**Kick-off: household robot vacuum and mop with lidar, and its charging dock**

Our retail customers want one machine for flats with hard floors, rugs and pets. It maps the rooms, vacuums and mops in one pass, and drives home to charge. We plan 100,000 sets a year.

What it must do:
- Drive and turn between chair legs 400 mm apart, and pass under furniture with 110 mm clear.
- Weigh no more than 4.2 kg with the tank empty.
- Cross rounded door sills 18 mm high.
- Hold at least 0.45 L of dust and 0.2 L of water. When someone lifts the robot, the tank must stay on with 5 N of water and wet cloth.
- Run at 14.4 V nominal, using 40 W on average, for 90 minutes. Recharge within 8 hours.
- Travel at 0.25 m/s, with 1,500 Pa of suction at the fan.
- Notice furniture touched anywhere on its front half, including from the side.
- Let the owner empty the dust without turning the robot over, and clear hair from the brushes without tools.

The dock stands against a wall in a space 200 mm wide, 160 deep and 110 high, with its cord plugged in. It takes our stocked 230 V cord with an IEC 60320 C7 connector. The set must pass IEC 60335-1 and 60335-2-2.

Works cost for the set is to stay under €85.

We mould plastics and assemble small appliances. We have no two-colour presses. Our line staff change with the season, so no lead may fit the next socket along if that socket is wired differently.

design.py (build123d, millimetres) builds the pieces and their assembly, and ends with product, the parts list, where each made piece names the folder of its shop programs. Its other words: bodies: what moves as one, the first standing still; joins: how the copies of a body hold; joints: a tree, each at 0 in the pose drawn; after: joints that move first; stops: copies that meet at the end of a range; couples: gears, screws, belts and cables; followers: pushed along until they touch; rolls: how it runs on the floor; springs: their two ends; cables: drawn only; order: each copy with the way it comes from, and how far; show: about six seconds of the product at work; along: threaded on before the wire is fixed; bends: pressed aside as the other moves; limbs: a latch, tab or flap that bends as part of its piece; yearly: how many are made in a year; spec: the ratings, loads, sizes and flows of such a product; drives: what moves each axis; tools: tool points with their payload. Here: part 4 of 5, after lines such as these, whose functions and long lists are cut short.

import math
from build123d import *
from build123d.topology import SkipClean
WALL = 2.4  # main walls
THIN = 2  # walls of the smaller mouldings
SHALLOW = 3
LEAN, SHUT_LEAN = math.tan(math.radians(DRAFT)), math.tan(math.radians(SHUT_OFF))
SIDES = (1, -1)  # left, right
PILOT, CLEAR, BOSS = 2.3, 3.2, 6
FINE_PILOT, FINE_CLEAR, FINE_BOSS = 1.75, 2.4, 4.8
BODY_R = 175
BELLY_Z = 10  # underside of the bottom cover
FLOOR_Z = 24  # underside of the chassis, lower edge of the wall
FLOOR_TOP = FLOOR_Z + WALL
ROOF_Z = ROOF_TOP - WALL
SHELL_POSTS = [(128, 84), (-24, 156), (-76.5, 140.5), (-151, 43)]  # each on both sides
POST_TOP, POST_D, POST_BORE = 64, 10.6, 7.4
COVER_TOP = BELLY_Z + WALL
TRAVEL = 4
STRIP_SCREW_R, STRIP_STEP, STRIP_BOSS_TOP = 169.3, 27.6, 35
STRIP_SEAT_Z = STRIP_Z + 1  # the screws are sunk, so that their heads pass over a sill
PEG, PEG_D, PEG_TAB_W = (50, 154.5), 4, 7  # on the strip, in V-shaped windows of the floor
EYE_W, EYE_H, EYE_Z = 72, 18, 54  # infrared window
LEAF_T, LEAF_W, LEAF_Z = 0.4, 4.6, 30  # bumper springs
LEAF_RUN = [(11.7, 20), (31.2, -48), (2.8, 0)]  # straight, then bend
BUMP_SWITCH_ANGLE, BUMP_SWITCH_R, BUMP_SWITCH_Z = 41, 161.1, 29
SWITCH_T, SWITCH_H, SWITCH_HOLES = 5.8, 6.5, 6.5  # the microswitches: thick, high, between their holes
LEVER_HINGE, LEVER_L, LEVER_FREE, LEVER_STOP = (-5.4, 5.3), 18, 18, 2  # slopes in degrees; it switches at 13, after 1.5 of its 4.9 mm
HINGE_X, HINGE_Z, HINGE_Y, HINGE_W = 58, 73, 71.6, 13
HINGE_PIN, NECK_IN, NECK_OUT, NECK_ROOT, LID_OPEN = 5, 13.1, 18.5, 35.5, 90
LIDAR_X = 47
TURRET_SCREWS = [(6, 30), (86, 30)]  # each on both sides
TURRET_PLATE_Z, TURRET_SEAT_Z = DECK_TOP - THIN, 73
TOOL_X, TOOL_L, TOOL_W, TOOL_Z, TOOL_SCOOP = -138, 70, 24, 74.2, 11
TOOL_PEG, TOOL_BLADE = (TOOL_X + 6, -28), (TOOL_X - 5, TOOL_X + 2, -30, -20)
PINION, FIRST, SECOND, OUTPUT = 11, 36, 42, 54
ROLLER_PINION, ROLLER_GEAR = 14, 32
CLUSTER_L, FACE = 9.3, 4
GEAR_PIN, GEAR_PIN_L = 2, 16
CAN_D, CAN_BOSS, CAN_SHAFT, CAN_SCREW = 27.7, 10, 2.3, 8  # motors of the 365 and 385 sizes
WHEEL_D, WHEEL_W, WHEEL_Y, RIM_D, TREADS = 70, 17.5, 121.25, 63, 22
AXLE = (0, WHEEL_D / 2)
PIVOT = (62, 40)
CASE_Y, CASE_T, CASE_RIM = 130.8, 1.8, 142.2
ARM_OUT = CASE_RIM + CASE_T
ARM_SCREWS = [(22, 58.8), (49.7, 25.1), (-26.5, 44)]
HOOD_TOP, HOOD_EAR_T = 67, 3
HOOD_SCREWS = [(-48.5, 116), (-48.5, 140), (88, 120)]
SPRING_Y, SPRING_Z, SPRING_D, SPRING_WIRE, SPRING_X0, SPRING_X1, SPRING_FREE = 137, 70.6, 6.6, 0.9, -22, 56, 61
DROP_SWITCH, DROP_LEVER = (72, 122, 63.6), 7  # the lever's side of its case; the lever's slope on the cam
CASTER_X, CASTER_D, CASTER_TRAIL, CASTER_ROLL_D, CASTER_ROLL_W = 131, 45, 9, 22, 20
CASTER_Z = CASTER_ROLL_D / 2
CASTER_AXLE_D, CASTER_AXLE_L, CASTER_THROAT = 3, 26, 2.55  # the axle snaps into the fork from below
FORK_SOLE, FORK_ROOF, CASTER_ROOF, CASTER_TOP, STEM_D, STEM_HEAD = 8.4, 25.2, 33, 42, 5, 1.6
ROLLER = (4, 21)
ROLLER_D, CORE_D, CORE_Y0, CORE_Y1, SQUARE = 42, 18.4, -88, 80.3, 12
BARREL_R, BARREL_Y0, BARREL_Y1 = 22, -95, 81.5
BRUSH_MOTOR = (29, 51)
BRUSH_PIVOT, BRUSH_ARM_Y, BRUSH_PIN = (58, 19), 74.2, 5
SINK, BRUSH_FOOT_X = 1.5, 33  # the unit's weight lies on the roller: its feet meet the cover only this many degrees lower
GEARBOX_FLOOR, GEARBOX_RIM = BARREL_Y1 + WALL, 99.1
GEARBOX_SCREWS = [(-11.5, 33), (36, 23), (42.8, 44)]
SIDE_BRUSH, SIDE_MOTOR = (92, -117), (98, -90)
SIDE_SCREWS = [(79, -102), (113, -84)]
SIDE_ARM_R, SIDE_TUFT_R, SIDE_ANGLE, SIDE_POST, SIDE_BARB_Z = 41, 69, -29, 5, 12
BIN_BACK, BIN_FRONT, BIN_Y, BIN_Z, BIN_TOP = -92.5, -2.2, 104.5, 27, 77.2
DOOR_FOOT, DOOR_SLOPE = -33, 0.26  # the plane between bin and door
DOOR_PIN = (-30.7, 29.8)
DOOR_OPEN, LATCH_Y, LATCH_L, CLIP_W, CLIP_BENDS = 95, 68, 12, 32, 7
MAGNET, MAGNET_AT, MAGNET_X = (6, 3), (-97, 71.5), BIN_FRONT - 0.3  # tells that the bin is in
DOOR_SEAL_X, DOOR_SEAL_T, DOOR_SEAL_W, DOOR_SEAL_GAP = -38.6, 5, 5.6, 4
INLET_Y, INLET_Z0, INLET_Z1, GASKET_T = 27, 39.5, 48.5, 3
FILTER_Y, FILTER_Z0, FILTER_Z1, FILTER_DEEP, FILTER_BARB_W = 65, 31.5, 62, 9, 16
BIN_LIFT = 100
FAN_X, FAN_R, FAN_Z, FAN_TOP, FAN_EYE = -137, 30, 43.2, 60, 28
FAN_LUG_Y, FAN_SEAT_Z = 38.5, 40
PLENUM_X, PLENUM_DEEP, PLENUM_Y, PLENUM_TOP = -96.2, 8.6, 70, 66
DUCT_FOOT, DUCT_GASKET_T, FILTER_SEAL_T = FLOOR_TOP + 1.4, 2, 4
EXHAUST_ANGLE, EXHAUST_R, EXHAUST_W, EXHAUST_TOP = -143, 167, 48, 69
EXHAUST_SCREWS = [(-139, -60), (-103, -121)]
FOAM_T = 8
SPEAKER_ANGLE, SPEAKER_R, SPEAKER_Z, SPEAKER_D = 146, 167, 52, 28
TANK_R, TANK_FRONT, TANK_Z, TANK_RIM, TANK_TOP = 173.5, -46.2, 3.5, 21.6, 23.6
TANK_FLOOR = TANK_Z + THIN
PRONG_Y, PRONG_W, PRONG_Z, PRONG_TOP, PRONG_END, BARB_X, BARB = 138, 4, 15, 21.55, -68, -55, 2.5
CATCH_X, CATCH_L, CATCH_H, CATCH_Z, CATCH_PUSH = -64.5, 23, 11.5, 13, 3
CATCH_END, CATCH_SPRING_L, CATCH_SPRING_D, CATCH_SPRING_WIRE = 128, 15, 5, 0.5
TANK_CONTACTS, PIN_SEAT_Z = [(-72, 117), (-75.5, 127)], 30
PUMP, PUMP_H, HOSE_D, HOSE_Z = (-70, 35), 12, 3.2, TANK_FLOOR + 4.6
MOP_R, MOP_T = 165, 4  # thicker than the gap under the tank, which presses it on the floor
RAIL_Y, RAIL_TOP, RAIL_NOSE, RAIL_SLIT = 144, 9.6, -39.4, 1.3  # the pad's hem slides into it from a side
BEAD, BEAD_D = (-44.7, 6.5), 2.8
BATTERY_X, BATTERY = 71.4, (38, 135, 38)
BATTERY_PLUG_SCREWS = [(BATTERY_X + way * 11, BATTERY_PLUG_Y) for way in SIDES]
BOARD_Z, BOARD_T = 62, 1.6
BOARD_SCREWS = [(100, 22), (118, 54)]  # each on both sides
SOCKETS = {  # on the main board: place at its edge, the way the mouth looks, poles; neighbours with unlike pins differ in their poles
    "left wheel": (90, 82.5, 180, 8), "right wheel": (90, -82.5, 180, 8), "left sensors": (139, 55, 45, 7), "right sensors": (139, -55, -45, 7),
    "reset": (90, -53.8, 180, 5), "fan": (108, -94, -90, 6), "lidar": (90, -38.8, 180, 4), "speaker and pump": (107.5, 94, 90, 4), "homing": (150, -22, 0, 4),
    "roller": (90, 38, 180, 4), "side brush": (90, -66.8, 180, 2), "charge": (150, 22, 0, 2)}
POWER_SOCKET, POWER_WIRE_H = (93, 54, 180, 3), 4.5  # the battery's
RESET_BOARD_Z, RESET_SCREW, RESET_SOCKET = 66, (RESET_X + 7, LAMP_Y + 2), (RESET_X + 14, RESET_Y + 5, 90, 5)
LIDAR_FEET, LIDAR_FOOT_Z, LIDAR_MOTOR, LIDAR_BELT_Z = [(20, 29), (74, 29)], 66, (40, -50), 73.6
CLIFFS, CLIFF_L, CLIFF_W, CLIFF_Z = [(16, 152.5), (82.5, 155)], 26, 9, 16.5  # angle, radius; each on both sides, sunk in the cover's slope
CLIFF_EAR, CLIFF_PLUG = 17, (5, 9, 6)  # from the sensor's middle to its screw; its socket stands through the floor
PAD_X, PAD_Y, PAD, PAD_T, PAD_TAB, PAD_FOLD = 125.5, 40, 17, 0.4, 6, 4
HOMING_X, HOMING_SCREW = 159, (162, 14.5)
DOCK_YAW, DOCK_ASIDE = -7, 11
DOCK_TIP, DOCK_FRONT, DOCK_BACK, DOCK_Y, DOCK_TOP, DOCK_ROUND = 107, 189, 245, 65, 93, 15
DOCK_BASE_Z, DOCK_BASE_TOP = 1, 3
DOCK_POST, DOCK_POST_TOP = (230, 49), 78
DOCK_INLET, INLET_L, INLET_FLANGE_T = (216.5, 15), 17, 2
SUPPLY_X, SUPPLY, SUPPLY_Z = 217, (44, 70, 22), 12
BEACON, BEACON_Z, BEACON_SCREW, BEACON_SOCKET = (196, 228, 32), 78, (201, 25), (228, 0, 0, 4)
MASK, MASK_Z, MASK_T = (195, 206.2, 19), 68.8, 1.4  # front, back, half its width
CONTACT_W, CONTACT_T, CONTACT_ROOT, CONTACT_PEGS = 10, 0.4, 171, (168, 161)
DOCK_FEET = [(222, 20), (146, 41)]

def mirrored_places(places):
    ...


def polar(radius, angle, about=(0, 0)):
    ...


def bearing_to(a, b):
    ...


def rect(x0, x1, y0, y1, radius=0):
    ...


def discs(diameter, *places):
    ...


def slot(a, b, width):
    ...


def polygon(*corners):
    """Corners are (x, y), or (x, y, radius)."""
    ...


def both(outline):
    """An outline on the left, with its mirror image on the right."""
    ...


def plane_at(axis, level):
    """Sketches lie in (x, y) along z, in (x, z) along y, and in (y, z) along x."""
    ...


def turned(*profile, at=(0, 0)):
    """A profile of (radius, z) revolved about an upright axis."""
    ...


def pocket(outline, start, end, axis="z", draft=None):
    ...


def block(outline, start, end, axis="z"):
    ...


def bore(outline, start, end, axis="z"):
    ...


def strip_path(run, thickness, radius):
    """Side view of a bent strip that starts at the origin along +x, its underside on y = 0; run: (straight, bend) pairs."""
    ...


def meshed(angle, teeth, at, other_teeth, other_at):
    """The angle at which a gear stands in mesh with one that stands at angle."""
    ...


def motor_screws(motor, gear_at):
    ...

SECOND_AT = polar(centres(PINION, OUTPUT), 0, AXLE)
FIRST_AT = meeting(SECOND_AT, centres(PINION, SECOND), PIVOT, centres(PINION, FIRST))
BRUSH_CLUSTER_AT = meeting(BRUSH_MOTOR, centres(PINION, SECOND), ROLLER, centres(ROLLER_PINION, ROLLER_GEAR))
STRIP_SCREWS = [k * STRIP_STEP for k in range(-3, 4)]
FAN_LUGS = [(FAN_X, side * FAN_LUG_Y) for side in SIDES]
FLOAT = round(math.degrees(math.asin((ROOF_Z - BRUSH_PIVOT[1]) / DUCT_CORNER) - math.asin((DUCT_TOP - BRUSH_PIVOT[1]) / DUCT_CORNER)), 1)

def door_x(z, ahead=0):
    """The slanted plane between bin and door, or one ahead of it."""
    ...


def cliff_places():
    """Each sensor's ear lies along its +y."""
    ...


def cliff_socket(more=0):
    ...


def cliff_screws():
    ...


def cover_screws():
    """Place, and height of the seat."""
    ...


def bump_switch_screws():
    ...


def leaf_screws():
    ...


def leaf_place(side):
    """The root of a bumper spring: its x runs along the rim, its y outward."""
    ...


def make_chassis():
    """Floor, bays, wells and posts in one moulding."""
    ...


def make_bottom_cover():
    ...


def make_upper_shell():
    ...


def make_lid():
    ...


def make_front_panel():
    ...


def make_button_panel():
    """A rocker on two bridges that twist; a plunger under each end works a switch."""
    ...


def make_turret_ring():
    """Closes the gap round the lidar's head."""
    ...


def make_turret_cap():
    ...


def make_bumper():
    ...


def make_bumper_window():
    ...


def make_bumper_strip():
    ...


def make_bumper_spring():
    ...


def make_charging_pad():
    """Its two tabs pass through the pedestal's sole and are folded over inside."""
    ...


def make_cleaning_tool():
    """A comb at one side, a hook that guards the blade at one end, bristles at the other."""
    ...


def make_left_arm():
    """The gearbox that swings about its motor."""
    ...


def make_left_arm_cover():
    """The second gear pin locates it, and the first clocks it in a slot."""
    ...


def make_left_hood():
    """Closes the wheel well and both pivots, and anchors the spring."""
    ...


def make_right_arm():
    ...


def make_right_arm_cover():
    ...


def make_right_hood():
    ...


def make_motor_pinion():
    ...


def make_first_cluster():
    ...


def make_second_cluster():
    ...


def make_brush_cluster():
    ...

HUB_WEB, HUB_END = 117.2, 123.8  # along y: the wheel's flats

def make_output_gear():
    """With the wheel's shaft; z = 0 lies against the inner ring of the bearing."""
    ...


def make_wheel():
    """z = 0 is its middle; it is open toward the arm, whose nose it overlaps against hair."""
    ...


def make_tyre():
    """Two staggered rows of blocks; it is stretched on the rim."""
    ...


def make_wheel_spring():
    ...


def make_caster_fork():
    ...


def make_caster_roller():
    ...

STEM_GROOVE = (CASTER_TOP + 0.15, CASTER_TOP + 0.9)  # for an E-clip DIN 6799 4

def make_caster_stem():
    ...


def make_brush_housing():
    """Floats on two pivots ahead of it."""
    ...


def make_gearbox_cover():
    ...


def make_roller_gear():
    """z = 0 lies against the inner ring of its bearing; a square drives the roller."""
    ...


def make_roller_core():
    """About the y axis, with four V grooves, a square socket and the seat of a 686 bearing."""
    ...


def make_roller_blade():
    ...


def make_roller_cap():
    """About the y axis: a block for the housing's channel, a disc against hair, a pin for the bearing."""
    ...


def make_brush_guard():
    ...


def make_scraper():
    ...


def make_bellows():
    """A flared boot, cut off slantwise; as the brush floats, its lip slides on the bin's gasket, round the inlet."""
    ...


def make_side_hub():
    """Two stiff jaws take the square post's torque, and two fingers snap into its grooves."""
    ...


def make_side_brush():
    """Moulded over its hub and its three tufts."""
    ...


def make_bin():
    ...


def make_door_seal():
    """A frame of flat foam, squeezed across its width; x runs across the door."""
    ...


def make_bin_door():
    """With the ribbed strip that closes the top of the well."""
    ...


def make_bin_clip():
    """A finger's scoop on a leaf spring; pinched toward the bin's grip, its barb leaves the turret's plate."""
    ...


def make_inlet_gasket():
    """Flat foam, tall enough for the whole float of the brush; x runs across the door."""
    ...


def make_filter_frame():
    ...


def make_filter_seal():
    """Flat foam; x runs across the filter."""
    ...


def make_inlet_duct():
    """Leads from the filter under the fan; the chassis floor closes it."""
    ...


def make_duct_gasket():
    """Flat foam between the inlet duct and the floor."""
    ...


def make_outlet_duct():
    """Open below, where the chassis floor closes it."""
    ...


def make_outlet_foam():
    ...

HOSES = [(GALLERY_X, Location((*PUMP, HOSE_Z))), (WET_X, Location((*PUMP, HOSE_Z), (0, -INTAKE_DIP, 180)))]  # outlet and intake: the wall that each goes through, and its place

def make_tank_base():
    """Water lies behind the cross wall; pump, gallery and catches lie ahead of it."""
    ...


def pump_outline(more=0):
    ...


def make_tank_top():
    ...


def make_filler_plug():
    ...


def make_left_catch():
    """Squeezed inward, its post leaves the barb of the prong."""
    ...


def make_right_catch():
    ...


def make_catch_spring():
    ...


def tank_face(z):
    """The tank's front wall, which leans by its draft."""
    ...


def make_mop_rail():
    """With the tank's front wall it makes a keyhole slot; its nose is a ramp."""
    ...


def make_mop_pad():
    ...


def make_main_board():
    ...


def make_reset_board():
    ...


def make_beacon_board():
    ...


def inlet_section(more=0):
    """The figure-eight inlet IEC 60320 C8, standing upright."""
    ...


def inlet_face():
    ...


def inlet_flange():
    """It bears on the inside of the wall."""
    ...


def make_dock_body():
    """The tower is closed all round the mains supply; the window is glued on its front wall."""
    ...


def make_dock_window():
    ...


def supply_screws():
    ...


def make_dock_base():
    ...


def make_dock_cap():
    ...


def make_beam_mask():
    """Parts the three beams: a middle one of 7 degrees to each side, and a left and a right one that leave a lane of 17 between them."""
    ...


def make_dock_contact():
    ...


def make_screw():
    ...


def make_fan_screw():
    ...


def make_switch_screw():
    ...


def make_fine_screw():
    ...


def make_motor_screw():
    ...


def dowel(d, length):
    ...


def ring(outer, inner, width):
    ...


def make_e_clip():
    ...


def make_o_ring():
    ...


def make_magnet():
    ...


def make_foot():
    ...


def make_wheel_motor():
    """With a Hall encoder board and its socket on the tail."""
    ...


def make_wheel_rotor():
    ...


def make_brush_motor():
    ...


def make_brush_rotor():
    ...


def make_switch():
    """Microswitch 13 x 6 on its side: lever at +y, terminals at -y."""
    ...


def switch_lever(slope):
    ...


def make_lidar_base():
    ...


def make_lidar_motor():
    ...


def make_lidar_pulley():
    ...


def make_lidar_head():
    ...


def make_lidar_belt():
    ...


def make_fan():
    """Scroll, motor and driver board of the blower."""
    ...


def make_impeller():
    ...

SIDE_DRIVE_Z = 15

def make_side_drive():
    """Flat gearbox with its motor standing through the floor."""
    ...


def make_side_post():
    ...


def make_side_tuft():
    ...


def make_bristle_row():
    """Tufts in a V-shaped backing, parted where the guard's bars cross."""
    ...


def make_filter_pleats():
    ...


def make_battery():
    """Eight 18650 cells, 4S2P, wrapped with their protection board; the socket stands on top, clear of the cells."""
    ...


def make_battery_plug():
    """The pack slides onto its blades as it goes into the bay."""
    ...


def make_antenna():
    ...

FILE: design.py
def make_cliff_sensor():
    half = (CLIFF_L - CLIFF_W) / 2
    with BuildPart() as sensor:
        block(slot((0, -half), (0, half), CLIFF_W), CLIFF_Z, FLOOR_Z)
        block(slot((0, 0), (0, CLIFF_EAR), 6) - discs(FINE_CLEAR, (0, CLIFF_EAR)), FLOOR_Z - THIN, FLOOR_Z)
        block(cliff_socket(), FLOOR_Z, FLOOR_Z + CLIFF_PLUG[2])
        pocket(both(rect(-3, 3, 1, 10, 2)), CLIFF_Z, CLIFF_Z + 0.6)
    return sensor.part


def make_homing_receiver():
    with BuildPart() as receiver:
        block(rect(HOMING_X - 1, HOMING_X + 5.5, -11, 11, 1), EYE_Z - 5, EYE_Z + 5)
        block(slot(*mirrored_places([HOMING_SCREW]), BOSS) - discs(CLEAR, *mirrored_places([HOMING_SCREW])), EYE_Z - 5, EYE_Z - 3.8)
        block(discs(4, (-4, EYE_Z + 1), (4, EYE_Z + 1)), HOMING_X + 5.5, HOMING_X + 6.5, "x")
    return receiver.part


def make_speaker():
    with BuildPart() as speaker:
        add(turned((0, -5), (6.75, -5), (6.75, -3.2), (11, -3.2), (SPEAKER_D / 2, -2.4), (SPEAKER_D / 2, 0), (12, 0), (5, -1.6), (0, -0.8)))
    return speaker.part


def make_contact_pin():
    """Sprung plunger that meets the tank's contact."""
    with BuildPart() as pin:
        add(turned((0, TANK_TOP), (1, TANK_TOP), (1.6, FLOOR_Z), (2.53, FLOOR_Z), (2.53, PIN_SEAT_Z), (3.5, PIN_SEAT_Z), (3.5, PIN_SEAT_Z + 1), (1.5, PIN_SEAT_Z + 1), (1.5, 33), (0, 33)))
    return pin.part


def make_tank_contact():
    with BuildPart() as rivet:
        add(turned((0, TANK_RIM - 2), (1.53, TANK_RIM - 2), (1.53, TANK_TOP - 0.6), (4, TANK_TOP - 0.6), (4, TANK_TOP), (0, TANK_TOP)))
    return rivet.part


def make_pump():
    x, y = PUMP
    with BuildPart() as pump:
        block(pump_outline(), TANK_FLOOR, TANK_FLOOR + PUMP_H)
        fillet(pump.edges().filter_by(Axis.Y).group_by(Axis.Z)[-1], 4)
        block(discs(2.4, (x, HOSE_Z)), y - 23, y + 23, "y")
    return pump.part


def make_hose():
    """From a nozzle of the pump, round a bend and through a wall; the pump's middle is its origin."""
    with BuildPart() as hose:
        with BuildLine() as path:
            FilletPolyline((0, 19.5, 0), (0, PUMP[1], 0), (19, PUMP[1], 0), radius=10)
        sweep(plane_at("y", 19.5) * (discs(HOSE_D) - discs(2.2)).face(), path.line)
    return hose.part


def make_mop_bead():
    """Piping cord, its flap sewn along the pad's front edge."""
    x = tank_face(TANK_Z) + RAIL_SLIT / 2
    with BuildPart() as bead:
        block(discs(BEAD_D, BEAD) + rect(x - 0.3, x + 0.3, MOP_T, BEAD[1]), -RAIL_Y, RAIL_Y, "y")
    return bead.part


def make_hook_patch():
    """Hook half stuck on the tank, loop half sewn on the pad."""
    with BuildPart() as patch:
        block(rect(-9, 9, -45, 45, 8), TANK_Z - 0.5, TANK_Z)
    return patch.part


def make_tool_bristles():
    with BuildPart() as bristles:
        block(polygon((TOOL_X - 9, 19), (TOOL_X + 9, 19), (TOOL_X + 11, 33), (TOOL_X - 11, 33)), TOOL_Z + 0.3, TOOL_Z + SHALLOW - 0.3)
    return bristles.part


def make_tool_blade():
    x0, x1, y0, y1 = TOOL_BLADE
    z = TOOL_Z + SHALLOW - 0.6
    with BuildPart() as blade:
        block(polygon((x0, z), (x1, z), (x1, z + 0.4), (x0 + 1.4, z + 0.4)), y0, y1, "y")
    return blade.part


def socket(pins):
    """JST PH side-entry header with its keyed plug in it; the mouth looks to +x at the board's edge."""
    with BuildPart() as part:
        block(rect(-7, -1, -pins - 1.95, pins + 1.95), 0, 5.5)
        block(rect(-1, 1.5, -pins - 0.9, pins + 0.9), 0.6, 4.8)
        block(rect(-1, 0.5, -0.8, 0.8), 4.8, 5.5)
    return part.part


def make_power_socket():
    """JST VH side-entry header of three poles with its latched plug; the mouth looks to +x."""
    with BuildPart() as part:
        block(rect(-11, -7.7, -5.9, 5.9), 0, 8.5)
        block(rect(-7.7, 5.5, -5.9, 5.9), 0.6, 7.6)
        block(rect(-7.7, 3, -2.5, 2.5), 7.6, 9.4)
    return part.part


def make_power_supply():
    x, (deep, wide, high) = SUPPLY_X, SUPPLY
    with BuildPart() as supply:
        block(rect(x - deep / 2, x + deep / 2, -wide / 2, wide / 2) - discs(CLEAR, *supply_screws()), 0, BOARD_T)
        block(rect(x - 11, x + 11, -9, 11, 2), BOARD_T, high - 2)  # transformer
        block(discs(13, (x + 9, -19)) + discs(8, (x - 8, 19), (x + 8, 19)), BOARD_T, high)
        block(rect(x - 6, x + 2, -33, -27) + rect(x - 4, x + 4, 27, 33), BOARD_T, 10)  # mains and output plugs
    return supply.part


def make_inlet():
    x, z = DOCK_INLET
    with BuildPart() as inlet:
        block(inlet_section(-0.1), inlet_face(), inlet_face() + INLET_L, "y")
        block(rect(x - 7.3, x + 7.3, z - 11.6, z + 12, 1), inlet_flange(), inlet_flange() + INLET_FLANGE_T, "y")
        bore(inlet_section(-1.9), inlet_face(), inlet_face() + 14, "y")
    return inlet.part


def make_cord_plug():
    """IEC 60320 C7, moulded on the cord."""
    (x, z), face = DOCK_INLET, inlet_face()
    with BuildPart() as plug:
        block(inlet_section(-1.88), face, face + 13.5, "y")
        block(rect(x - 6, x + 6, z - 10, z + 10, 5), face - 0.2, face - 17, "y")
        block(inlet_section(-1.88), face - 0.2, face, "y")
        loft([plane_at("y", face - 17) * rect(x - 6, x + 6, z - 10, z + 10, 5).face(), plane_at("y", face - 26) * rect(x - 4.6, x + 4.6, z - 5.5, z + 5.5, 4.4).face()])
        block(discs(7, DOCK_INLET), face - 26, face - 42, "y")
        for k in range(3):
            block(discs(10 - 0.4 * k, DOCK_INLET), face - 28 - 4.8 * k, face - 31 - 4.8 * k, "y")
    return plug.part


def make_mains_plug():
    """CEE 7/16, lying flat; the cord comes in along +x."""
    with BuildPart() as plug:
        block(discs(8.5, (0, 6.85)), 0, 18, "x")
        block(polygon((18, -7), (33, -17.65), (52, -17.65), (52, 17.65), (33, 17.65), (18, 7)), 0, 13.7)
        fillet(plug.edges().filter_by(Axis.X).filter_by(lambda e: abs(e.center().Y) > 17), 5)
        block(discs(4, (-9.3, 6.85), (9.3, 6.85)), 52, 71, "x")
    return plug.part


# ======================================================================= assembly
def across(at, y, side=1, angle=0):
    """A piece's z along the robot's width, outward on that side; at is (x, z)."""
    way = polar(1, angle)
    return Plane((at[0], side * y, at[1]), x_dir=(way[0], 0, way[1]), z_dir=(0, side, 0)).location


def inward(at, y, side=1, angle=0):
    return across(at, -y, -side, angle)


def from_below(x, y, z):
    return Location((x, y, z), (180, 0, 0))


def on_edge(socket_place, z):
    x, y, way, _ = socket_place
    return Location((x, y, z), (0, 0, way))


DOCK = Rot(0, 0, DOCK_YAW) * Pos(0, DOCK_ASIDE)
BEACON_PLACE = DOCK * from_below(0, 0, BEACON_Z)
ROLLER_PLACE = Pos(ROLLER[0], 0, ROLLER[1])
MAINS_PLUG_AT = Location((243, -208, 0), (0, 0, -64))
GASKET_Z, FILTER_MID = (INLET_Z0 + INLET_Z1) / 2, (FILTER_Z0 + FILTER_Z1) / 2
SECOND_TURN = meshed(0, OUTPUT, AXLE, PINION, SECOND_AT)
FIRST_TURN = meshed(SECOND_TURN, SECOND, SECOND_AT, PINION, FIRST_AT)
PINION_TURN = meshed(FIRST_TURN, FIRST, FIRST_AT, PINION, PIVOT)
BRUSH_CLUSTER_TURN = meshed(0, ROLLER_GEAR, ROLLER, ROLLER_PINION, BRUSH_CLUSTER_AT)
BRUSH_PINION_TURN = meshed(BRUSH_CLUSTER_TURN, SECOND, BRUSH_CLUSTER_AT, PINION, BRUSH_MOTOR)
WHEEL_MOTOR_TURN = bearing_to(PIVOT, FIRST_AT) + 90

WHEEL_MOTORS = [across(PIVOT, CASE_Y, 1, WHEEL_MOTOR_TURN + 180), across(PIVOT, CASE_Y, -1, WHEEL_MOTOR_TURN)]
BRUSH_MOTOR_PLACE = across(BRUSH_MOTOR, BARREL_Y1, 1, bearing_to(BRUSH_MOTOR, BRUSH_CLUSTER_AT) + 90)
SPEAKER_PLACE = Rot(0, 0, SPEAKER_ANGLE) * Plane.YZ.offset(SPEAKER_R - 0.3).location * Pos(0, SPEAKER_Z)
BUMP_SWITCHES = [Rot(0, 0, side * BUMP_SWITCH_ANGLE) * Plane((BUMP_SWITCH_R, 0, BUMP_SWITCH_Z + SWITCH_T * (side < 0)), x_dir=(0, -side, 0), z_dir=(0, 0, side)).location for side in SIDES]
DROP_SWITCHES = [Plane((DROP_SWITCH[0], side * DROP_SWITCH[1] - SWITCH_T / 2, DROP_SWITCH[2] + 5), x_dir=(-1, 0, 0), z_dir=(0, 1, 0)).location * Pos(0, 0, SWITCH_T) * Rot(180, 0, 0) for side in SIDES]
SCREWS = {  # the 2.9 screws, by what they hold: where each head bears
    "wheel": [inward(AXLE, HUB_WEB - THIN, side) for side in SIDES],
    "hood": [Pos(x, y, PIVOT[1] + HOOD_EAR_T) for x, y in mirrored_places(HOOD_SCREWS)],
    "duct": [Pos(x, y, FAN_SEAT_Z + THIN) for x, y in EXHAUST_SCREWS],
    "leaf": [Pos(x, y, LEAF_Z + LEAF_W) for x, y in leaf_screws()],
    "homing": [Pos(x, y, EYE_Z - 3.8) for x, y in mirrored_places([HOMING_SCREW])],
    "lidar": [Pos(x, y, LIDAR_FOOT_Z + 1.6) for x, y in mirrored_places(LIDAR_FEET)],
    "board": [Pos(x, y, BOARD_Z + BOARD_T) for x, y in mirrored_places(BOARD_SCREWS)],
    "reset": [Pos(*RESET_SCREW, RESET_BOARD_Z + BOARD_T)],
    "shell": [from_below(x, y, POST_TOP - WALL) for x, y in mirrored_places(SHELL_POSTS)],
    "turret": [Pos(x, y, TURRET_SEAT_Z) for x, y in mirrored_places(TURRET_SCREWS)],
    "side drive": [from_below(x, y, FLOOR_Z - THIN) for x, y in SIDE_SCREWS],
    "cover": [from_below(*at, seat) for at, seat in cover_screws()],
    "supply": [DOCK * Pos(x, y, SUPPLY_Z + BOARD_T) for x, y in supply_screws()],
    "beacon": [DOCK * from_below(x, y, BEACON_Z - BOARD_T - MASK_T) for x, y in mirrored_places([BEACON_SCREW])],
    "dock": [DOCK * from_below(x, y, DOCK_POST_TOP - THIN) for x, y in mirrored_places([DOCK_POST])]}
FINE_SCREWS = {
    "left arm": [across(at, ARM_OUT) for at in ARM_SCREWS],
    "right arm": [across(at, ARM_OUT, -1) for at in ARM_SCREWS],
    "gearbox": [across(at, GEARBOX_RIM + CASE_T) for at in GEARBOX_SCREWS],
    "cliff": [from_below(x, y, FLOOR_Z - THIN) for x, y in cliff_screws()],
    "battery": [from_below(x, y, ROOF_Z - 1.6) for x, y in BATTERY_PLUG_SCREWS],
    "strip": [from_below(*polar(STRIP_SCREW_R, angle), STRIP_SEAT_Z) for angle in STRIP_SCREWS]}


def copies(piece, places):
    return [place * piece for place in places]


def sides(piece, place, at, y, angle=0):
    return [place(at, y, side, angle) * piece for side in SIDES]


def board_sockets(poles):
    return [on_edge(place, BOARD_Z + BOARD_T) for place in SOCKETS.values() if place[3] == poles]


if __name__ == "__main__":
    pinion, gear_pin, motor_screw, switch = make_motor_pinion(), dowel(GEAR_PIN, GEAR_PIN_L), make_motor_screw(), make_switch()
    assembly = Compound(children=[
        Location() * make_chassis(),  # Chassis-1
        Location() * make_bottom_cover(),  # Bottom cover-1
        Location() * make_upper_shell(),  # Upper shell-1
        Location() * make_front_panel(),  # Front panel-1
        Location() * make_lid(),  # Lid-1
        Location() * make_button_panel(),  # Button panel-1
        Location() * make_turret_cap(),  # Turret cap-1
        Location() * make_turret_ring(),  # Turret ring-1
        Location() * make_bumper(),  # Bumper-1
        Location() * make_bumper_window(),  # Bumper window-1
        Location() * make_bumper_strip(),  # Bumper strip-1
        *copies(make_bumper_spring(), [leaf_place(side) for side in SIDES]),  # Bumper spring
        *copies(switch, BUMP_SWITCHES),  # Bump switch
        *copies(switch_lever(LEVER_FREE), BUMP_SWITCHES),  # Bump lever
        *copies(make_charging_pad(), [Pos(PAD_X, side * PAD_Y, BELLY_Z - PAD_T) for side in SIDES]),  # Charging pad
        Location() * make_cleaning_tool(),  # Cleaning tool-1
        Location() * make_tool_bristles(),  # Tool bristles-1
        Location() * make_tool_blade(),  # Tool blade-1
        Location() * make_left_arm(),  # Left arm-1
        Location() * make_right_arm(),  # Right arm-1
        Location() * make_left_arm_cover(),  # Left arm cover-1
        Location() * make_right_arm_cover(),  # Right arm cover-1
        Location() * make_left_hood(),  # Left hood-1
        Location() * make_right_hood(),  # Right hood-1
        *copies(make_wheel_motor(), WHEEL_MOTORS),  # Wheel motor
        *sides(make_wheel_rotor(), across, PIVOT, CASE_Y),  # Wheel rotor
        *sides(pinion, across, PIVOT, CASE_Y + 2.2, PINION_TURN),  # Motor pinion
        *sides(make_first_cluster(), across, FIRST_AT, CASE_Y + CASE_T + 0.15, FIRST_TURN),  # First cluster
        *sides(make_second_cluster(), inward, SECOND_AT, CASE_RIM - 0.15, SECOND_TURN),  # Second cluster
        *sides(make_output_gear(), across, AXLE, CASE_Y),  # Output gear
        *copies(gear_pin, [inward(at, ARM_OUT, side) for side in SIDES for at in (FIRST_AT, SECOND_AT)]),  # Gear pin
        *copies(motor_screw, [across(at, CASE_Y + CASE_T, side) for side in SIDES for at in motor_screws(PIVOT, FIRST_AT)]),  # Motor screw
        *sides(ring(16, 11, 5), inward, AXLE, CASE_Y),  # Wheel bearing
        *sides(ring(10.6, 8, 5), inward, AXLE, CASE_Y),  # Wheel bearing ring
        *sides(make_wheel(), across, AXLE, WHEEL_Y),  # Wheel
        *sides(make_tyre(), across, AXLE, WHEEL_Y),  # Tyre
        *copies(make_wheel_spring(), [Location((SPRING_X0, side * SPRING_Y, SPRING_Z), (0, 90, 0)) for side in SIDES]),  # Wheel spring
        *copies(switch, DROP_SWITCHES),  # Drop switch
        *copies(switch_lever(DROP_LEVER), DROP_SWITCHES),  # Drop lever
        Pos(CASTER_X, 0, 0) * make_caster_fork(),  # Caster fork-1
        Pos(CASTER_X, 0, 0) * make_caster_stem(),  # Caster stem-1
        Pos(CASTER_X, 0, STEM_GROOVE[0] + 0.02) * make_e_clip(),  # Caster clip-1
        across((CASTER_X - CASTER_TRAIL, CASTER_Z), 0) * make_caster_roller(),  # Caster roller-1
        across((CASTER_X - CASTER_TRAIL, CASTER_Z), -CASTER_AXLE_L / 2) * dowel(CASTER_AXLE_D, CASTER_AXLE_L),  # Caster axle-1
        Location() * make_brush_housing(),  # Brush housing-1
        Location() * make_gearbox_cover(),  # Gearbox cover-1
        BRUSH_MOTOR_PLACE * make_brush_motor(),  # Brush motor-1
        inward(BRUSH_MOTOR, GEARBOX_RIM - 0.3) * make_brush_rotor(),  # Brush rotor-1
        inward(BRUSH_MOTOR, GEARBOX_RIM - 0.3, 1, BRUSH_PINION_TURN) * pinion,  # Motor pinion-3
        inward(BRUSH_CLUSTER_AT, GEARBOX_RIM - 0.15, 1, BRUSH_CLUSTER_TURN) * make_brush_cluster(),  # Brush cluster-1
        inward(BRUSH_CLUSTER_AT, GEARBOX_RIM + CASE_T) * gear_pin,  # Gear pin-5
        *copies(motor_screw, [across(at, GEARBOX_FLOOR) for at in motor_screws(BRUSH_MOTOR, BRUSH_CLUSTER_AT)]),  # Motor screw
        across(ROLLER, GEARBOX_FLOOR + 5) * make_roller_gear(),  # Roller gear-1
        across(ROLLER, GEARBOX_FLOOR) * ring(24, 18.4, 5),  # Drive bearing-1
        across(ROLLER, GEARBOX_FLOOR) * ring(17.9, 15, 5),  # Drive bearing ring-1
        ROLLER_PLACE * make_roller_core(),  # Roller core-1
        *copies(make_roller_blade(), [ROLLER_PLACE * Rot(0, turn, 0) for turn in (0, 180)]),  # Roller blade
        *copies(make_bristle_row(), [ROLLER_PLACE * Rot(0, turn, 0) for turn in (90, 270)]),  # Bristle row
        across(ROLLER, CORE_Y0) * ring(13, 8.7, 5),  # Idle bearing-1
        across(ROLLER, CORE_Y0) * ring(8.2, 6, 5),  # Idle bearing ring-1
        ROLLER_PLACE * make_roller_cap(),  # Roller cap-1
        Location() * make_brush_guard(),  # Brush guard-1
        Location() * make_scraper(),  # Scraper-1
        Location() * make_bellows(),  # Bellows-1
        Location() * make_side_drive(),  # Side drive-1
        Location((*SIDE_BRUSH, 0), (0, 0, SIDE_ANGLE)) * make_side_post(),  # Side post-1
        Location((*SIDE_BRUSH, 0), (0, 0, SIDE_ANGLE)) * make_side_hub(),  # Side hub-1
        Location((*SIDE_BRUSH, 0), (0, 0, SIDE_ANGLE)) * make_side_brush(),  # Side brush-1
        *copies(make_side_tuft(), [Location((*SIDE_BRUSH, 0), (0, 0, SIDE_ANGLE + 120 * k)) for k in range(3)]),  # Side tuft
        Location() * make_lidar_base(),  # Lidar base-1
        Location() * make_lidar_motor(),  # Lidar motor-1
        Location() * make_lidar_pulley(),  # Lidar pulley-1
        Location() * make_lidar_belt(),  # Lidar belt-1
        Location() * make_lidar_head(),  # Lidar head-1
        Location() * make_bin(),  # Bin-1
        Location() * make_bin_door(),  # Bin door-1
        Location() * make_bin_clip(),  # Bin clip-1
        Plane.YZ.offset(MAGNET_X - MAGNET[1]).location * Pos(*MAGNET_AT) * make_magnet(),  # Bin magnet-1
        *sides(dowel(2, 8), inward, DOOR_PIN, BIN_Y - 0.1),  # Door pin
        Plane((door_x(GASKET_Z, THIN), 0, GASKET_Z), x_dir=(0, 1, 0), z_dir=(1, 0, -DOOR_SLOPE)).location * make_inlet_gasket(),  # Inlet gasket-1
        Plane.YZ.offset(DOOR_SEAL_X).location * make_door_seal(),  # Door seal-1
        Location() * make_filter_frame(),  # Filter frame-1
        Location() * make_filter_pleats(),  # Filter pleats-1
        Plane((PLENUM_X - LEAN * (FILTER_MID - DUCT_FOOT), 0, FILTER_MID), x_dir=(0, 1, 0), z_dir=(1, 0, LEAN)).location * make_filter_seal(),  # Filter seal-1
        Location() * make_inlet_duct(),  # Inlet duct-1
        Pos(0, 0, FLOOR_TOP) * make_duct_gasket(),  # Duct gasket-1
        Pos(FAN_X, 0, (FAN_SEAT_Z + THIN + FAN_Z) / 2) * make_o_ring(),  # Fan seal-1
        Location() * make_fan(),  # Fan-1
        Pos(FAN_X, 0, 0) * make_impeller(),  # Impeller-1
        Location() * make_outlet_duct(),  # Outlet duct-1
        Rot(0, 0, EXHAUST_ANGLE) * Plane.YZ.offset(EXHAUST_R - FOAM_T + 0.5).location * Pos(0, FLOOR_TOP) * make_outlet_foam(),  # Outlet foam-1
        SPEAKER_PLACE * make_speaker(),  # Speaker-1
        Location() * make_tank_base(),  # Tank base-1
        Location() * make_tank_top(),  # Tank top-1
        Location() * make_filler_plug(),  # Filler plug-1
        Location() * make_left_catch(),  # Left catch-1
        Location() * make_right_catch(),  # Right catch-1
        *sides(make_catch_spring(), inward, (CATCH_X, CATCH_Z), CATCH_END),  # Catch spring
        Location() * make_pump(),  # Pump-1
        *copies(make_hose(), [place for _, place in HOSES]),  # Hose
        *copies(make_tank_contact(), [Pos(*at) for at in TANK_CONTACTS]),  # Tank contact
        *copies(make_contact_pin(), [Pos(*at) for at in TANK_CONTACTS]),  # Contact pin
        *copies(make_hook_patch(), [Rot(0, 0, side * 151) * Pos(143, 0) for side in SIDES]),  # Hook patch
        Location() * make_mop_rail(),  # Mop rail-1
        Location() * make_mop_bead(),  # Mop bead-1
        Location() * make_mop_pad(),  # Mop pad-1
        Pos(BATTERY_X, 0, COVER_TOP) * make_battery(),  # Battery-1
        Location() * make_battery_plug(),  # Battery plug-1
        Location() * make_antenna(),  # Antenna-1
        Pos(0, 0, BOARD_Z) * make_main_board(),  # Main board-1
        Pos(0, 0, RESET_BOARD_Z) * make_reset_board(),  # Reset board-1
        *copies(socket(8), board_sockets(8)),  # Socket 8
        on_edge(POWER_SOCKET, BOARD_Z + BOARD_T) * make_power_socket(),  # Power socket-1
        *copies(socket(7), board_sockets(7)),  # Socket 7
        *copies(socket(6), board_sockets(6)),  # Socket 6
        *copies(socket(5), board_sockets(5) + [on_edge(RESET_SOCKET, RESET_BOARD_Z + BOARD_T)]),  # Socket 5
        *copies(socket(4), board_sockets(4) + [BEACON_PLACE * on_edge(BEACON_SOCKET, BOARD_T)]),  # Socket 4
        *copies(socket(2), board_sockets(2)),  # Socket 2
        *copies(make_cliff_sensor(), cliff_places()),  # Cliff sensor
        Location() * make_homing_receiver(),  # Homing receiver-1
        DOCK * make_dock_body(),  # Dock body-1
        DOCK * make_dock_base(),  # Dock base-1
        DOCK * make_dock_window(),  # Dock window-1
        DOCK * make_dock_cap(),  # Dock cap-1
        *copies(make_dock_contact(), [DOCK * Location((CONTACT_ROOT, side * PAD_Y, DOCK_BASE_TOP), (0, 0, 180)) for side in SIDES]),  # Dock contact
        BEACON_PLACE * make_beacon_board(),  # Beacon board-1
        DOCK * make_beam_mask(),  # Beam mask-1
        DOCK * Pos(0, 0, SUPPLY_Z) * make_power_supply(),  # Power supply-1
        DOCK * make_inlet(),  # Mains inlet-1
        DOCK * make_cord_plug(),  # Cord plug-1
        MAINS_PLUG_AT * make_mains_plug(),  # Mains plug-1
        *copies(make_foot(), [DOCK * Pos(x, y, DOCK_BASE_Z) for x, y in mirrored_places(DOCK_FEET)]),  # Dock foot
        *copies(make_screw(), sum(SCREWS.values(), [])),  # Screw
        *copies(make_fan_screw(), [Pos(x, y, FAN_SEAT_Z + 2 * THIN) for x, y in FAN_LUGS]),  # Fan screw
        *copies(make_switch_screw(), [Pos(x, y, BUMP_SWITCH_Z + SWITCH_T) for x, y in bump_switch_screws()]),  # Switch screw
        *copies(make_fine_screw(), sum(FINE_SCREWS.values(), [])),  # Fine screw
    ])


# ======================================================================= product
def numbered(name, groups):
    """The copies' names, by the same keys as groups."""
    names, count = {}, 0
    for key, places in groups.items():
        names[key] = [f"{name}-{count + k + 1}" for k in range(len(places))]
        count += len(places)
    return names


def each(name, count):
    return [f"{name}-{k + 1}" for k in range(count)]


def made(material, finish, *names, **more):
    return {name: {"folder": name.lower().replace(" ", "_"), "material": material, "finish": finish, **more} for name in names}


def bought(what, material, finish, grams, **more):
    return {"bought": what, "material": material, "finish": finish, "grams": grams, **more}


def put(names, way, travel, **more):
    return {"put": [names] if isinstance(names, str) else names, "from": list(way), "travel": travel, **more}


def group(name, first, *steps):
    return {"group": name, "steps": [{"put": [first] if isinstance(first, str) else first}, *steps]}


def hinge(name, on, moves, at, axis, **more):
    return {"name": name, "type": "hinge", "on": on, "moves": moves, "at": list(at), "axis": list(axis), **more}


def slide(name, on, moves, at, axis, travel, **more):
    return {"name": name, "type": "slide", "on": on, "moves": moves, "at": list(at), "axis": list(axis), "range": [0, travel], **more}


def at_y(at, y):
    return [at[0], y, at[1]]


def spot(place, *at):
    return [round(v, 2) for v in (place * Pos(*at)).position]


def heading(place, *way):
    return [round(v, 3) for v in (place * Pos(*way)).position - place.position]


UP, DOWN, AHEAD, BEHIND, LEFT, RIGHT = (0, 0, 1), (0, 0, -1), (1, 0, 0), (-1, 0, 0), (0, 1, 0), (0, -1, 0)
HANDS = [("left", 1, 1), ("right", -1, 2)]  # name, side, number that its copies bear
SCREW, FINE = numbered("Screw", SCREWS), numbered("Fine screw", FINE_SCREWS)
WHITE, GREY, DARK, BLACK, SMOKED = "#f4f4f6 plastic", "#c4c6c8 plastic", "#55585c plastic", "black plastic", "#8d8b96 plastic"
CAN_THREADS = [{"male": False, "d": 2.5, "pitch": 0.45, "from": [way * CAN_SCREW, 0, 0], "to": [way * CAN_SCREW, 0, -5]} for way in SIDES]
WHEEL_MOTOR = "brushed DC motor 365, 14.4 V, 5500 rpm, 6 W, with knurled shaft and Hall encoder"
BRUSH_MOTOR_UNIT = "brushed DC motor 385, 14.4 V, 9500 rpm, 10 W, with knurled shaft"
SIDE_UNIT = "side brush gear motor 14.4 V 2 W, flat gearbox 35:1, 300 rpm"
LIDAR_UNIT = "triangulating lidar module 5 V 1.2 W, 360 rpm, with its belt drive motor"
FAN_UNIT = "brushless blower motor 14.4 V 25 W, 20000 rpm, 2000 Pa, with fan wheel and scroll"
MICROSWITCH = "subminiature microswitch with long lever, 13 x 6, 3 A"
MAIN_SOCKETS = ["Power socket-1", *[name for poles in (8, 7, 6, 5, 4, 2) for name in each(f"Socket {poles}", len(board_sockets(poles)))]]
RESET_PLUG_NAME, BEACON_PLUG_NAME = [f"Socket {poles}-{len(board_sockets(poles)) + 1}" for poles in (5, 4)]

pieces = {
    **made("ABS", WHITE, "Bumper", "Cleaning tool"),
    **made("PC-ABS", WHITE, "Upper shell", "Front panel", "Lid", "Turret cap", "Turret ring"),
    **made("PC-ABS", GREY, "Chassis", "Left hood", "Right hood", "Inlet duct"),
    **made("ABS V0", WHITE, "Dock body", "Dock base", "Dock cap"),
    **made("ABS", GREY, "Bottom cover", "Bumper strip", "Brush guard", "Filter frame"),
    **made("ABS", DARK, "Left arm", "Right arm", "Wheel", "Brush housing", "Gearbox cover", "Roller core"),
    **made("acetal (POM)", DARK, "Left arm cover", "Right arm cover"),
    **made("ABS", SMOKED, "Tank base", "Tank top", "Mop rail"),
    **made("PC", SMOKED, "Bin", "Bin door", "Bin clip"),
    **made("ABS", BLACK, "Outlet duct"),
    **made("ABS V0", BLACK, "Beam mask"),
    **made("PC", BLACK, "Button panel", "Bumper window", "Dock window"),
    **made("acetal (POM)", WHITE, "Motor pinion", "Second cluster", "Roller gear", "Roller cap", "Left catch", "Right catch", "Caster fork"),
    **made("PA6", "#e6dfc8 plastic", "First cluster", "Brush cluster"),
    **made("PA6-GF30", "#e6dfc8 plastic", "Output gear"),
    **made("PA6", DARK, "Caster roller"),
    **made("PA6", WHITE, "Side hub"),
    **made("TPE", "black rubber", "Tyre"),
    **made("TPE", "#8a8d91 rubber", "Roller blade", "Scraper"),
    **made("TPE", "#e9e9ea rubber", "Side brush"),
    **made("silicone", "#8a8d91 rubber", "Bellows", "Filler plug"),
    **made("foam", "black foam", "Inlet gasket", "Door seal", "Filter seal", "Duct gasket", "Outlet foam"),
    **made("fabric", "#d9dadc fabric", "Mop pad"),
    **made("spring steel", "steel", "Wheel spring"),
    **made("stainless steel 304", "stainless steel", "Catch spring"),
    **made("stainless spring steel 301", "stainless steel", "Bumper spring", flexible=True),
    **made("brass C260", "nickel", "Charging pad", set=True),
    **made("phosphor bronze", "nickel", "Dock contact", flexible=True),
    **made("cold-heading steel C10C", "zinc steel", "Caster stem"),
    **made("FR4", "green circuit board", "Main board", "Reset board", "Beacon board"),
    "Screw": {"bought": "TAPPING 2.9x9.5"},
    "Fine screw": {"bought": "TAPPING 2.2x9.5"},
    "Fan screw": {"bought": "TAPPING 2.9x13"},
    "Switch screw": {"bought": "TAPPING 2x10"},
    "Motor screw": {"bought": "ISO10642 M2.5x5"},  # bought with a locking patch, which is not drawn
    "Gear pin": {"bought": "ISO2338 2x16"},
    "Door pin": bought("knurled hinge pin 2 x 8", "stainless steel 304", "stainless steel", 0.2),
    "Caster axle": {"bought": "ISO2338 3x26"},
    "Bin magnet": {"bought": "MAGNET 6x3"},
    "Caster clip": {"bought": "DIN6799 4"},
    "Fan seal": {"bought": "ORING 32x1.5"},
    "Dock foot": {"bought": "FOOT 8x1"},
    **{name + part: {"bought": size} for name, size in (("Wheel bearing", "BEARING 688"), ("Drive bearing", "BEARING 6802"), ("Idle bearing", "BEARING 686")) for part in ("", " ring")},
    "Wheel motor": bought(WHEEL_MOTOR, "steel", "zinc steel", 62, threads=CAN_THREADS),
    "Wheel rotor": bought(WHEEL_MOTOR, "steel", "steel", 4),
    "Brush motor": bought(BRUSH_MOTOR_UNIT, "steel", "zinc steel", 75, threads=CAN_THREADS),
    "Brush rotor": bought(BRUSH_MOTOR_UNIT, "steel", "steel", 2),
    "Side drive": bought(SIDE_UNIT, "steel and acetal", DARK, 50),
    "Side post": bought(SIDE_UNIT, "acetal", WHITE, 1),
    "Lidar base": bought(LIDAR_UNIT, "PC", BLACK, 80),
    "Lidar motor": bought(LIDAR_UNIT, "steel", "zinc steel", 22),
    "Lidar pulley": bought(LIDAR_UNIT, "acetal", WHITE, 1),
    "Lidar belt": bought("round drive belt 1.5 mm, endless, 210 long", "polyurethane", "black rubber", 0.5, flexible=True),
    "Lidar head": bought(LIDAR_UNIT, "PC", BLACK, 70),
    "Fan": bought(FAN_UNIT, "PBT", WHITE, 125),
    "Impeller": bought(FAN_UNIT, "PBT", DARK, 15),
    "Bump switch": bought(MICROSWITCH, "PBT", BLACK, 0.5),
    "Bump lever": bought(MICROSWITCH, "stainless steel 301", "stainless steel", 0.1),
    "Drop switch": bought(MICROSWITCH, "PBT", BLACK, 0.5),
    "Drop lever": bought(MICROSWITCH, "stainless steel 301", "stainless steel", 0.1),
    "Battery": bought("lithium-ion battery pack 4S2P 14.4 V 5200 mAh with protection board and thermistor", "cells in shrink wrap", "#2a7fd4 plastic", 400),
    "Battery plug": bought("battery blade connector, three poles, 10 A", "PA6", BLACK, 2),
    "Antenna": bought("self-adhesive 2.4 GHz antenna 30 x 8 with coaxial lead", "polyimide", BLACK, 0.5),
    "Cliff sensor": bought("infrared cliff sensor 3.3 V, with screw ear and three-pole socket", "PC", BLACK, 3),
    "Homing receiver": bought("infrared homing receiver 3.3 V, two eyes", "PC", BLACK, 3),
    "Speaker": bought("voice loudspeaker, 28 across, 8 ohm, 1 W", "steel", "zinc steel", 5.5),
    "Pump": bought("micro diaphragm water pump 5 V 0.5 W", "acetal", BLACK, 14),
    "Hose": bought("silicone hose 3.2 x 0.5, 31 long", "silicone", "#dfe6e8 rubber", 0.2, tube=HOSE_D),
    "Tank contact": bought("knurled contact stud 8 x 3", "brass", "nickel", 0.4),
    "Contact pin": bought("sprung contact pin with knurled barrel 5 mm, 1 A", "brass", "gold", 0.8),
    "Socket 8": bought("JST PH 8-pole side-entry socket with keyed plug, 2 A", "PA6", "#efe9d6 plastic", 1.4),
    "Power socket": bought("JST VH 3-pole side-entry socket with latched plug, 10 A", "PA6", "#efe9d6 plastic", 2.2),
    "Socket 7": bought("JST PH 7-pole side-entry socket with keyed plug, 2 A", "PA6", "#efe9d6 plastic", 1.25),
    "Socket 6": bought("JST PH 6-pole side-entry socket with keyed plug, 2 A", "PA6", "#efe9d6 plastic", 1.1),
    "Socket 5": bought("JST PH 5-pole side-entry socket with keyed plug, 2 A", "PA6", "#efe9d6 plastic", 0.95),
    "Socket 4": bought("JST PH 4-pole side-entry socket with keyed plug, 2 A", "PA6", "#efe9d6 plastic", 0.8),
    "Socket 2": bought("JST PH 2-pole side-entry socket with keyed plug, 2 A", "PA6", "#efe9d6 plastic", 0.5),
    "Bristle row": bought("nylon bristle strip, 158 long", "PA6", WHITE, 3),
    "Side tuft": bought("nylon bristle tuft, 38 long", "PA6", "#d8d8d8 plastic", 0.2, flexible=True),
    "Tool bristles": bought("nylon bristle strip, 18 long", "PA6", WHITE, 0.4),
    "Tool blade": bought("razor blade insert 10 x 7 x 0.4", "stainless steel 420", "stainless steel", 0.2),
    "Filter pleats": bought("washable pleated filter medium, PET", "felt", "white felt", 8),
    "Mop bead": bought("piping cord 2.8 with sewing flap, 288 long", "fabric", "white fabric", 2),
    "Hook patch": bought("hook and loop patch 90 x 18", "fabric", "white fabric", 1),

    "Power supply": bought("open frame power supply 230 V to 20 V, 1.2 A, 24 W, fused", "circuit board", "green circuit board", 65),
    "Mains inlet": bought("IEC 60320 C8 mains inlet with rear flange, 250 V 2.5 A", "PBT", GREY, 4),
    "Cord plug": bought("IEC 60320 C7 connector of the mains cord, 250 V 2.5 A", "PVC", "#dcdcdc plastic", 12),
    "Mains plug": bought("European flat mains plug 2.5 A with 1.5 m cord 2 x 0.75 mm2", "PVC", "#dcdcdc plastic", 70)}

bodies = {
    "frame": ["Chassis-1"],
    "lid": ["Lid-1"],
    "bumper": ["Bumper-1", "Bumper window-1", "Bumper strip-1", *FINE["strip"]],
    "caster": ["Caster fork-1", "Caster stem-1", "Caster clip-1", "Caster axle-1"],
    "caster roller": ["Caster roller-1"],
    "brush unit": ["Brush housing-1", "Gearbox cover-1", "Brush motor-1", "Gear pin-5", "Motor screw-5", "Motor screw-6", "Drive bearing-1", "Idle bearing ring-1", "Roller cap-1",
                   "Brush guard-1", "Scraper-1", "Bellows-1", *FINE["gearbox"]],
    "roller": ["Roller core-1", "Roller gear-1", "Drive bearing ring-1", "Idle bearing-1", *each("Roller blade", 2), *each("Bristle row", 2)],
    "brush cluster": ["Brush cluster-1"],
    "brush rotor": ["Brush rotor-1", "Motor pinion-3"],
    "side brush": ["Side post-1", "Side hub-1", "Side brush-1", *each("Side tuft", 3)],
    "lidar head": ["Lidar head-1"],
    "lidar pulley": ["Lidar pulley-1"],
    "impeller": ["Impeller-1"],
    "bin": ["Bin-1", "Filter frame-1", "Filter pleats-1"],
    "bin door": ["Bin door-1", "Bin clip-1", "Bin magnet-1", "Inlet gasket-1", "Door seal-1", *each("Door pin", 2)],
    "tank": ["Tank base-1", "Tank top-1", "Filler plug-1", "Pump-1", "Mop rail-1", "Mop bead-1", "Mop pad-1", *each("Hose", 2), *each("Tank contact", 2), *each("Hook patch", 2), *each("Catch spring", 2)],
    "dock": ["Dock body-1", "Dock base-1", "Dock window-1", "Dock cap-1", "Beacon board-1", "Beam mask-1", BEACON_PLUG_NAME, "Power supply-1", "Mains inlet-1", "Cord plug-1", "Mains plug-1",
             *each("Dock contact", 2), *each("Dock foot", 4), *SCREW["supply"], *SCREW["beacon"], *SCREW["dock"]]}

joins = [
    ["Front panel-1", "Upper shell-1", "snap"], ["Antenna-1", "Upper shell-1", "glue"], ["Bumper window-1", "Bumper-1", "glue"], ["Turret ring-1", "Turret cap-1", "weld"], ["Speaker-1", "Chassis-1", "glue"],
    ["Cleaning tool-1", "Upper shell-1", "rests"], ["Tool bristles-1", "Cleaning tool-1", "glue"], ["Tool blade-1", "Cleaning tool-1", "glue"],
    ["Caster stem-1", "Caster fork-1", "press"], ["Caster axle-1", "Caster fork-1", "snap"],
    # gear pins and bearings are shut in by shoulders and covers: their light press only centres them
    ["Motor pinion-3", "Brush rotor-1", "press"], ["Gear pin-5", "Brush housing-1", "press"], ["Drive bearing-1", "Brush housing-1", "press"], ["Drive bearing ring-1", "Roller gear-1", "press"],
    ["Idle bearing-1", "Roller core-1", "press"], ["Idle bearing ring-1", "Roller cap-1", "press"], ["Brush guard-1", "Brush housing-1", "snap"], ["Scraper-1", "Brush guard-1", "snap"],
    ["Bellows-1", "Brush housing-1", "press"], ["Side hub-1", "Side post-1", "snap"], ["Filter frame-1", "Bin-1", "snap"], ["Filter pleats-1", "Filter frame-1", "glue"],
    ["Bin clip-1", "Bin door-1", "weld"], ["Inlet gasket-1", "Bin door-1", "glue"], ["Door seal-1", "Bin door-1", "glue"], ["Filter seal-1", "Inlet duct-1", "glue"], ["Duct gasket-1", "Inlet duct-1", "glue"],
    ["Outlet foam-1", "Outlet duct-1", "press"], ["Tank top-1", "Tank base-1", "weld"], ["Filler plug-1", "Tank top-1", "snap"], ["Dock window-1", "Dock body-1", "glue"],
    ["Bin magnet-1", "Bin door-1", "glue"], ["Mop rail-1", "Tank base-1", "weld"], ["Mop bead-1", "Mop pad-1", "sew"],
    ["Cord plug-1", "Mains inlet-1", "press"],  # it is plugged in, and the springs of its contacts hold it
    [RESET_PLUG_NAME, "Reset board-1", "solder"], [BEACON_PLUG_NAME, "Beacon board-1", "solder"],
    *[[name, "Main board-1", "solder"] for name in MAIN_SOCKETS],
    *[[name, "Roller core-1", "glue"] for name in each("Roller blade", 2) + each("Bristle row", 2)],
    *[["Side brush-1", name, "overmould"] for name in ["Side hub-1", *each("Side tuft", 3)]],
    *[[name, "Chassis-1", "press"] for name in each("Contact pin", 2)],
    *[[name, "Pump-1", "press"] for name in each("Hose", 2)],
    *[[name, "Dock base-1", "glue"] for name in each("Dock foot", 4)]]

SWAY_TURN = 0.4
SWAY_AFTER = round(math.radians(SWAY_TURN) * (BODY_R + sum(PEG)), 1) + 0.05  # the flanks of the pegs' windows allow that turn
joints = [
    slide("docking", "frame", "dock", (DOCK_FRONT, 0, 0), AHEAD, 200, loose=True),
    hinge("lid", "frame", "lid", (HINGE_X, 0, HINGE_Z), LEFT, range=[0, LID_OPEN]),
    {"name": "bumper", "type": "turn-slide", "on": "frame", "moves": "bumper", "at": [-BODY_R, 0, FLOOR_Z], "axis": list(BEHIND), "about": list(UP),
     "range": {"slide": [0, TRAVEL], "turn": [-SWAY_TURN, SWAY_TURN]}, "after": {"bumper.slide": SWAY_AFTER}},
    hinge("caster swivel", "frame", "caster", (CASTER_X, 0, CASTER_ROOF), UP),
    hinge("caster roller", "caster", "caster roller", (CASTER_X - CASTER_TRAIL, 0, CASTER_Z), LEFT),
    hinge("brush float", "frame", "brush unit", at_y(BRUSH_PIVOT, 0), LEFT, range=[-SINK, FLOAT], lifted=True),
    hinge("roller", "brush unit", "roller", at_y(ROLLER, 0), LEFT),
    hinge("brush cluster", "brush unit", "brush cluster", at_y(BRUSH_CLUSTER_AT, GEARBOX_RIM - FACE), LEFT),
    hinge("brush rotor", "brush unit", "brush rotor", at_y(BRUSH_MOTOR, BARREL_Y1), LEFT),
    hinge("side brush", "frame", "side brush", (*SIDE_BRUSH, SIDE_DRIVE_Z), UP),
    hinge("lidar", "frame", "lidar head", (LIDAR_X, 0, LIDAR_BELT_Z), UP),
    hinge("lidar pulley", "frame", "lidar pulley", (*LIDAR_MOTOR, LIDAR_BELT_Z), UP),
    hinge("fan", "frame", "impeller", (FAN_X, 0, FAN_TOP), DOWN),
    slide("bin", "frame", "bin", (BIN_BACK / 2, 0, BIN_Z), UP, BIN_LIFT, comes_out=True, holds_by="hand", after={"lid": LID_OPEN, "bin clip": CLIP_BENDS}),
    hinge("bin door", "bin", "bin door", at_y(DOOR_PIN, 0), LEFT, range=[0, DOOR_OPEN], holds_by=["Bin door-1", "Bin-1"], after={"lid": LID_OPEN, "bin clip": CLIP_BENDS, "bin": BIN_LIFT}),
    slide("tank", "frame", "tank", (TANK_FRONT, 0, PRONG_Z), BEHIND, 130, comes_out=True, after={"left catch": CATCH_PUSH, "right catch": CATCH_PUSH})]

stops = [
    {"joint": "lid", "at": 0, "between": ["Lid-1", "Upper shell-1"]}, {"joint": "lid", "at": LID_OPEN, "between": ["Lid-1", "Upper shell-1"]},
    {"joint": "bumper.slide", "at": 0, "between": ["Bumper strip-1", "Chassis-1"]}, {"joint": "bumper.slide", "at": TRAVEL, "between": ["Bumper strip-1", "Chassis-1"]},
    {"joint": "brush float", "at": -SINK, "between": ["Brush housing-1", "Bottom cover-1"]}, {"joint": "brush float", "at": FLOAT, "between": ["Brush housing-1", "Chassis-1"]},
    {"joint": "bin", "at": 0, "between": ["Bin-1", "Chassis-1"]}, {"joint": "bin door", "at": 0, "between": ["Bin door-1", "Bin-1"]},
    {"joint": "tank", "at": 0, "between": ["Tank base-1", "Bottom cover-1"]}]

couples = [
    {"follows": "brush cluster", "drive": "roller", "ratio": -ROLLER_GEAR / ROLLER_PINION, "between": ["Brush cluster-1", "Roller gear-1"]},
    {"follows": "brush rotor", "drive": "brush cluster", "ratio": -SECOND / PINION, "between": ["Motor pinion-3", "Brush cluster-1"]},
    {"follows": "lidar pulley", "drive": "lidar", "between": ["Lidar pulley-1", "Lidar head-1"], "belt": "Lidar belt-1"}]

drives = [
    {"joint": "roller", "by": ["Brush motor-1", "Brush rotor-1"], "rated": 0.06, "peak": 0.22, "speed": 6000},
    {"joint": "side brush", "by": ["Side drive-1", "Side post-1"], "rated": 0.03, "peak": 0.12, "speed": 1800},
    {"joint": "lidar", "by": ["Lidar motor-1", "Lidar pulley-1"], "rated": 0.003, "peak": 0.008, "speed": 2160},
    {"joint": "fan", "by": ["Fan-1", "Impeller-1"], "rated": 0.009, "peak": 0.018, "speed": 120000}]

LEAF_TIP = strip_path(LEAF_RUN, LEAF_T, 4 * LEAF_T).vertices().sort_by(Axis.Y)[-1]
springs, followers, modules = [], [], []
